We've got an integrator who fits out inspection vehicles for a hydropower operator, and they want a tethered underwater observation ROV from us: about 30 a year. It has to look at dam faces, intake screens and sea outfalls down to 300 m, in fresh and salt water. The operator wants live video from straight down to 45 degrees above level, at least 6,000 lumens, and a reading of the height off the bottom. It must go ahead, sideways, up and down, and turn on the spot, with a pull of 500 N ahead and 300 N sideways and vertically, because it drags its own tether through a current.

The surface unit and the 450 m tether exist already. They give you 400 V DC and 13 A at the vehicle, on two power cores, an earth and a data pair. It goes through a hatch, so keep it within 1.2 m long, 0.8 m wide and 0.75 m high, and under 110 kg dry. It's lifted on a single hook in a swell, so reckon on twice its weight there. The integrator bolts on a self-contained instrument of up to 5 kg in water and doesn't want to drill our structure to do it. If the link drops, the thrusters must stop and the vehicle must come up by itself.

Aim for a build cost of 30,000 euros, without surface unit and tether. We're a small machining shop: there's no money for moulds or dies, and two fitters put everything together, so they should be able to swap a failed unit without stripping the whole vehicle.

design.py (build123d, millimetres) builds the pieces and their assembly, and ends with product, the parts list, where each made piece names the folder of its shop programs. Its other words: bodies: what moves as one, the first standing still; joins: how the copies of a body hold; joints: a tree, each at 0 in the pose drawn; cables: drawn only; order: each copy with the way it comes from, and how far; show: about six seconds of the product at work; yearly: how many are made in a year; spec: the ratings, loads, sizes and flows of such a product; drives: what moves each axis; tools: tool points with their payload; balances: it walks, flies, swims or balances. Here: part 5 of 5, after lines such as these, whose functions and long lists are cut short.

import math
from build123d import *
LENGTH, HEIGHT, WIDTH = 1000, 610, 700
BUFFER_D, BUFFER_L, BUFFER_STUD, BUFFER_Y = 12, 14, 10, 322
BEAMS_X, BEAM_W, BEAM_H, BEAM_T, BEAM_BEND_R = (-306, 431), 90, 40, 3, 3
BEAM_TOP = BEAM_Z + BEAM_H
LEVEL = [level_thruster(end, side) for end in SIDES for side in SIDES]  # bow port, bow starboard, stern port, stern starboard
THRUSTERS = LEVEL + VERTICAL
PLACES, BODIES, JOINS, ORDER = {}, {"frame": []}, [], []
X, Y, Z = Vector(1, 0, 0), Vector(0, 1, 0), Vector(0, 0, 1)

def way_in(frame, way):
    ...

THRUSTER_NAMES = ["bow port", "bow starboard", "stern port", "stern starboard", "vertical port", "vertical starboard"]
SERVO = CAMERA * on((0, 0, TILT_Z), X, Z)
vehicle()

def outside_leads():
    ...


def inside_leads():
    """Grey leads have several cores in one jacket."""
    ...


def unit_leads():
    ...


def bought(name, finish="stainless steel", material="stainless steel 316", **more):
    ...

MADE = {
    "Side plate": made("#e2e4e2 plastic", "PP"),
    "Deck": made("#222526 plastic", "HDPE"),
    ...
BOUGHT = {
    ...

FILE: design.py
    "Camera module": bought("board camera 1080p with wide lens, 28 x 28, 5 V 1 W", "black plastic", "FR4", grams=14),
    "Video encoder": bought("H.265 video encoder with servo output, 12 V 4 W", "aluminium", "aluminium", grams=110),
    "LED": bought("COB LED 24 x 24, white, 36 V 36 W, 5000 lm", "#f0d860 plastic", "aluminium", grams=3),
    "LED driver": bought("dimmable constant-current LED driver, potted, with keyed 3-pin header, 48 V in, 1 A", "black plastic", "PBT-GF30", grams=16),
    "Lamp glass": bought("toughened borosilicate sight glass DIN 7080, 63 x 15, 40 bar", "clear", "glass", grams=104),
}

PROPELLERS = [f"{name} propeller" for name in THRUSTER_NAMES]


def spin(*turns):
    return dict(zip(PROPELLERS, (360 * turn for turn in turns)))


product = {
    "name": "Industrial observation ROV",
    "yearly": 30,
    "pieces": {name: {"folder": name.lower().replace(" ", "_"), **piece} for name, piece in MADE.items()} | BOUGHT,
    "bodies": BODIES,
    # Inserts are melted in and hold by their knurl; every screw, bush or eye that has no lock nut or spring washer goes in with threadlocker
    "joins": JOINS,
    "joints": [
        *({"name": joint, "type": "hinge", "on": "frame", "moves": f"{name} rotor", "at": list(frame.position), "axis": way_in(frame, Z)} for joint, name, frame in zip(PROPELLERS, THRUSTER_NAMES, THRUSTERS)),
        {"name": "camera tilt", "type": "hinge", "on": "frame", "moves": "cradle", "at": list(SERVO.position), "axis": [0, 1, 0], "range": [-90, 90]},
    ],
    "drives": [
        *({"joint": joint, "by": [f"Stator-{k}", f"Rotor-{k}"], "rated": 2.2, "peak": 2.8, "speed": 18000, "brake": False} for k, joint in enumerate(PROPELLERS, 1)),  # 16 A, and the 20 A in the motor at which the driver opens its bridge
        {"joint": "camera tilt", "by": ["Servo case-1", "Servo output-1"], "rated": 0.06, "peak": 0.18, "speed": 600, "brake": False},
    ],
    "tools": [{"on": "Cross beam-1", "at": [BEAMS_X[0], 0, BEAM_TOP], "payload_kg": 5}],  # weight in water
    "balances": True,
    # Supply: a 6 kW surface unit holds 400 V DC, 13 A, at the capped tether socket; 450 m of 4 mm2 cores lose 650 W. Its stop button opens its contactor, and with it every drive.
    # The tether's earth core ends on its own screw in the cap, and the surface unit watches the insulation; all else is isolated from the 400 V.
    # 48 V, 104 A: bus converter -> 25 mm2 leads -> power board, which fuses each outlet. The converter loses 155 W into the cap, and stands about 15 K over the sea.
    #   Six thrusters, 16 A each, 96 A in all: power board (25 A fuse) -> driver board (three phases and Hall inputs) -> socket in the cap -> thruster lead, all in 2.5 mm2.
    #   Each may take 20 A for a moment, while the control board keeps the sum under 100 A.
    #   Braking: a chopper on the power board closes at 53 V and opens at 52, without a processor: two channels (15 A fuse each) -> 2.5 mm2 leads -> brake resistors, 5.6 kW in all.
    #   Six thrusters reversed at their limit return 5.3 kW at most, 33 J in 15 ms. Every part on the bus is rated 58 V or more; above 56 V the drivers let their motors coast.
    #   Two lamps, 0.8 A each: power board -> lamp outlet -> lamp lead -> LED driver -> LED. Each lamp's dimming core bears the 48 V for good.
    # 12 V, 1.5 A: step-down converter on the control board, for the fan and, each behind a resetting fuse, the sounder and the camera (video encoder -> camera module and tilt servo, 5 V 1 A).
    # 12 V, 0.4 A: a regulator of its own on the control board, for the tether modem.
    # 3.3 V, 0.2 A: a third regulator from the 48 V, for the processor, inertial unit, compass, two leak probes and depth sensor.
    # 12 V, 0.1 A: a regulator on each driver board, for its gate drivers, its own 3.3 V and its motor's Hall sensors.
    # A CAN chain with an enable line joins the control board to the six drivers; a watchdog drops that line when the link is lost. There are no holding brakes.
    "cables": [*outside_leads(), *inside_leads(), *unit_leads()],
    "order": ORDER,
    "show": [
        {"light": True, "seconds": 0.4},
        {"move": spin(0, 0, 0, 0, -4, 4) | {"camera tilt": -90}, "seconds": 1.4, "steady": True},
        {"move": spin(5, -5, 5, -5, -5, 5) | {"camera tilt": 0}, "seconds": 1.6, "steady": True},
        {"move": spin(2, -8, 2, -8, -6, 6) | {"camera tilt": 60}, "seconds": 1.4, "steady": True},
        {"move": spin(3, -9, 3, -9, -2, 2) | {"camera tilt": 0}, "seconds": 1.4, "steady": True},
    ],
    "spec": {
        "size": [LENGTH + 2 * BUFFER_L, WIDTH + 20, 676],
        "grams": 80000,
        "volts": 400,
        "watts": 5200,
        "ip": 68,
        "loads": [
            {"in": "Hull tube-1", "bar": 30},  # the sea presses from outside, at 300 m
            {"on": "Lifting eye-1", "newtons": 1850, "way": [0, 0, 1]},  # twice the weight, on a crane in a swell
            {"on": "Duct-3", "newtons": 170, "way": way_in(LEVEL[2], -Z)},  # one thruster's bollard pull
        ],
    },
}
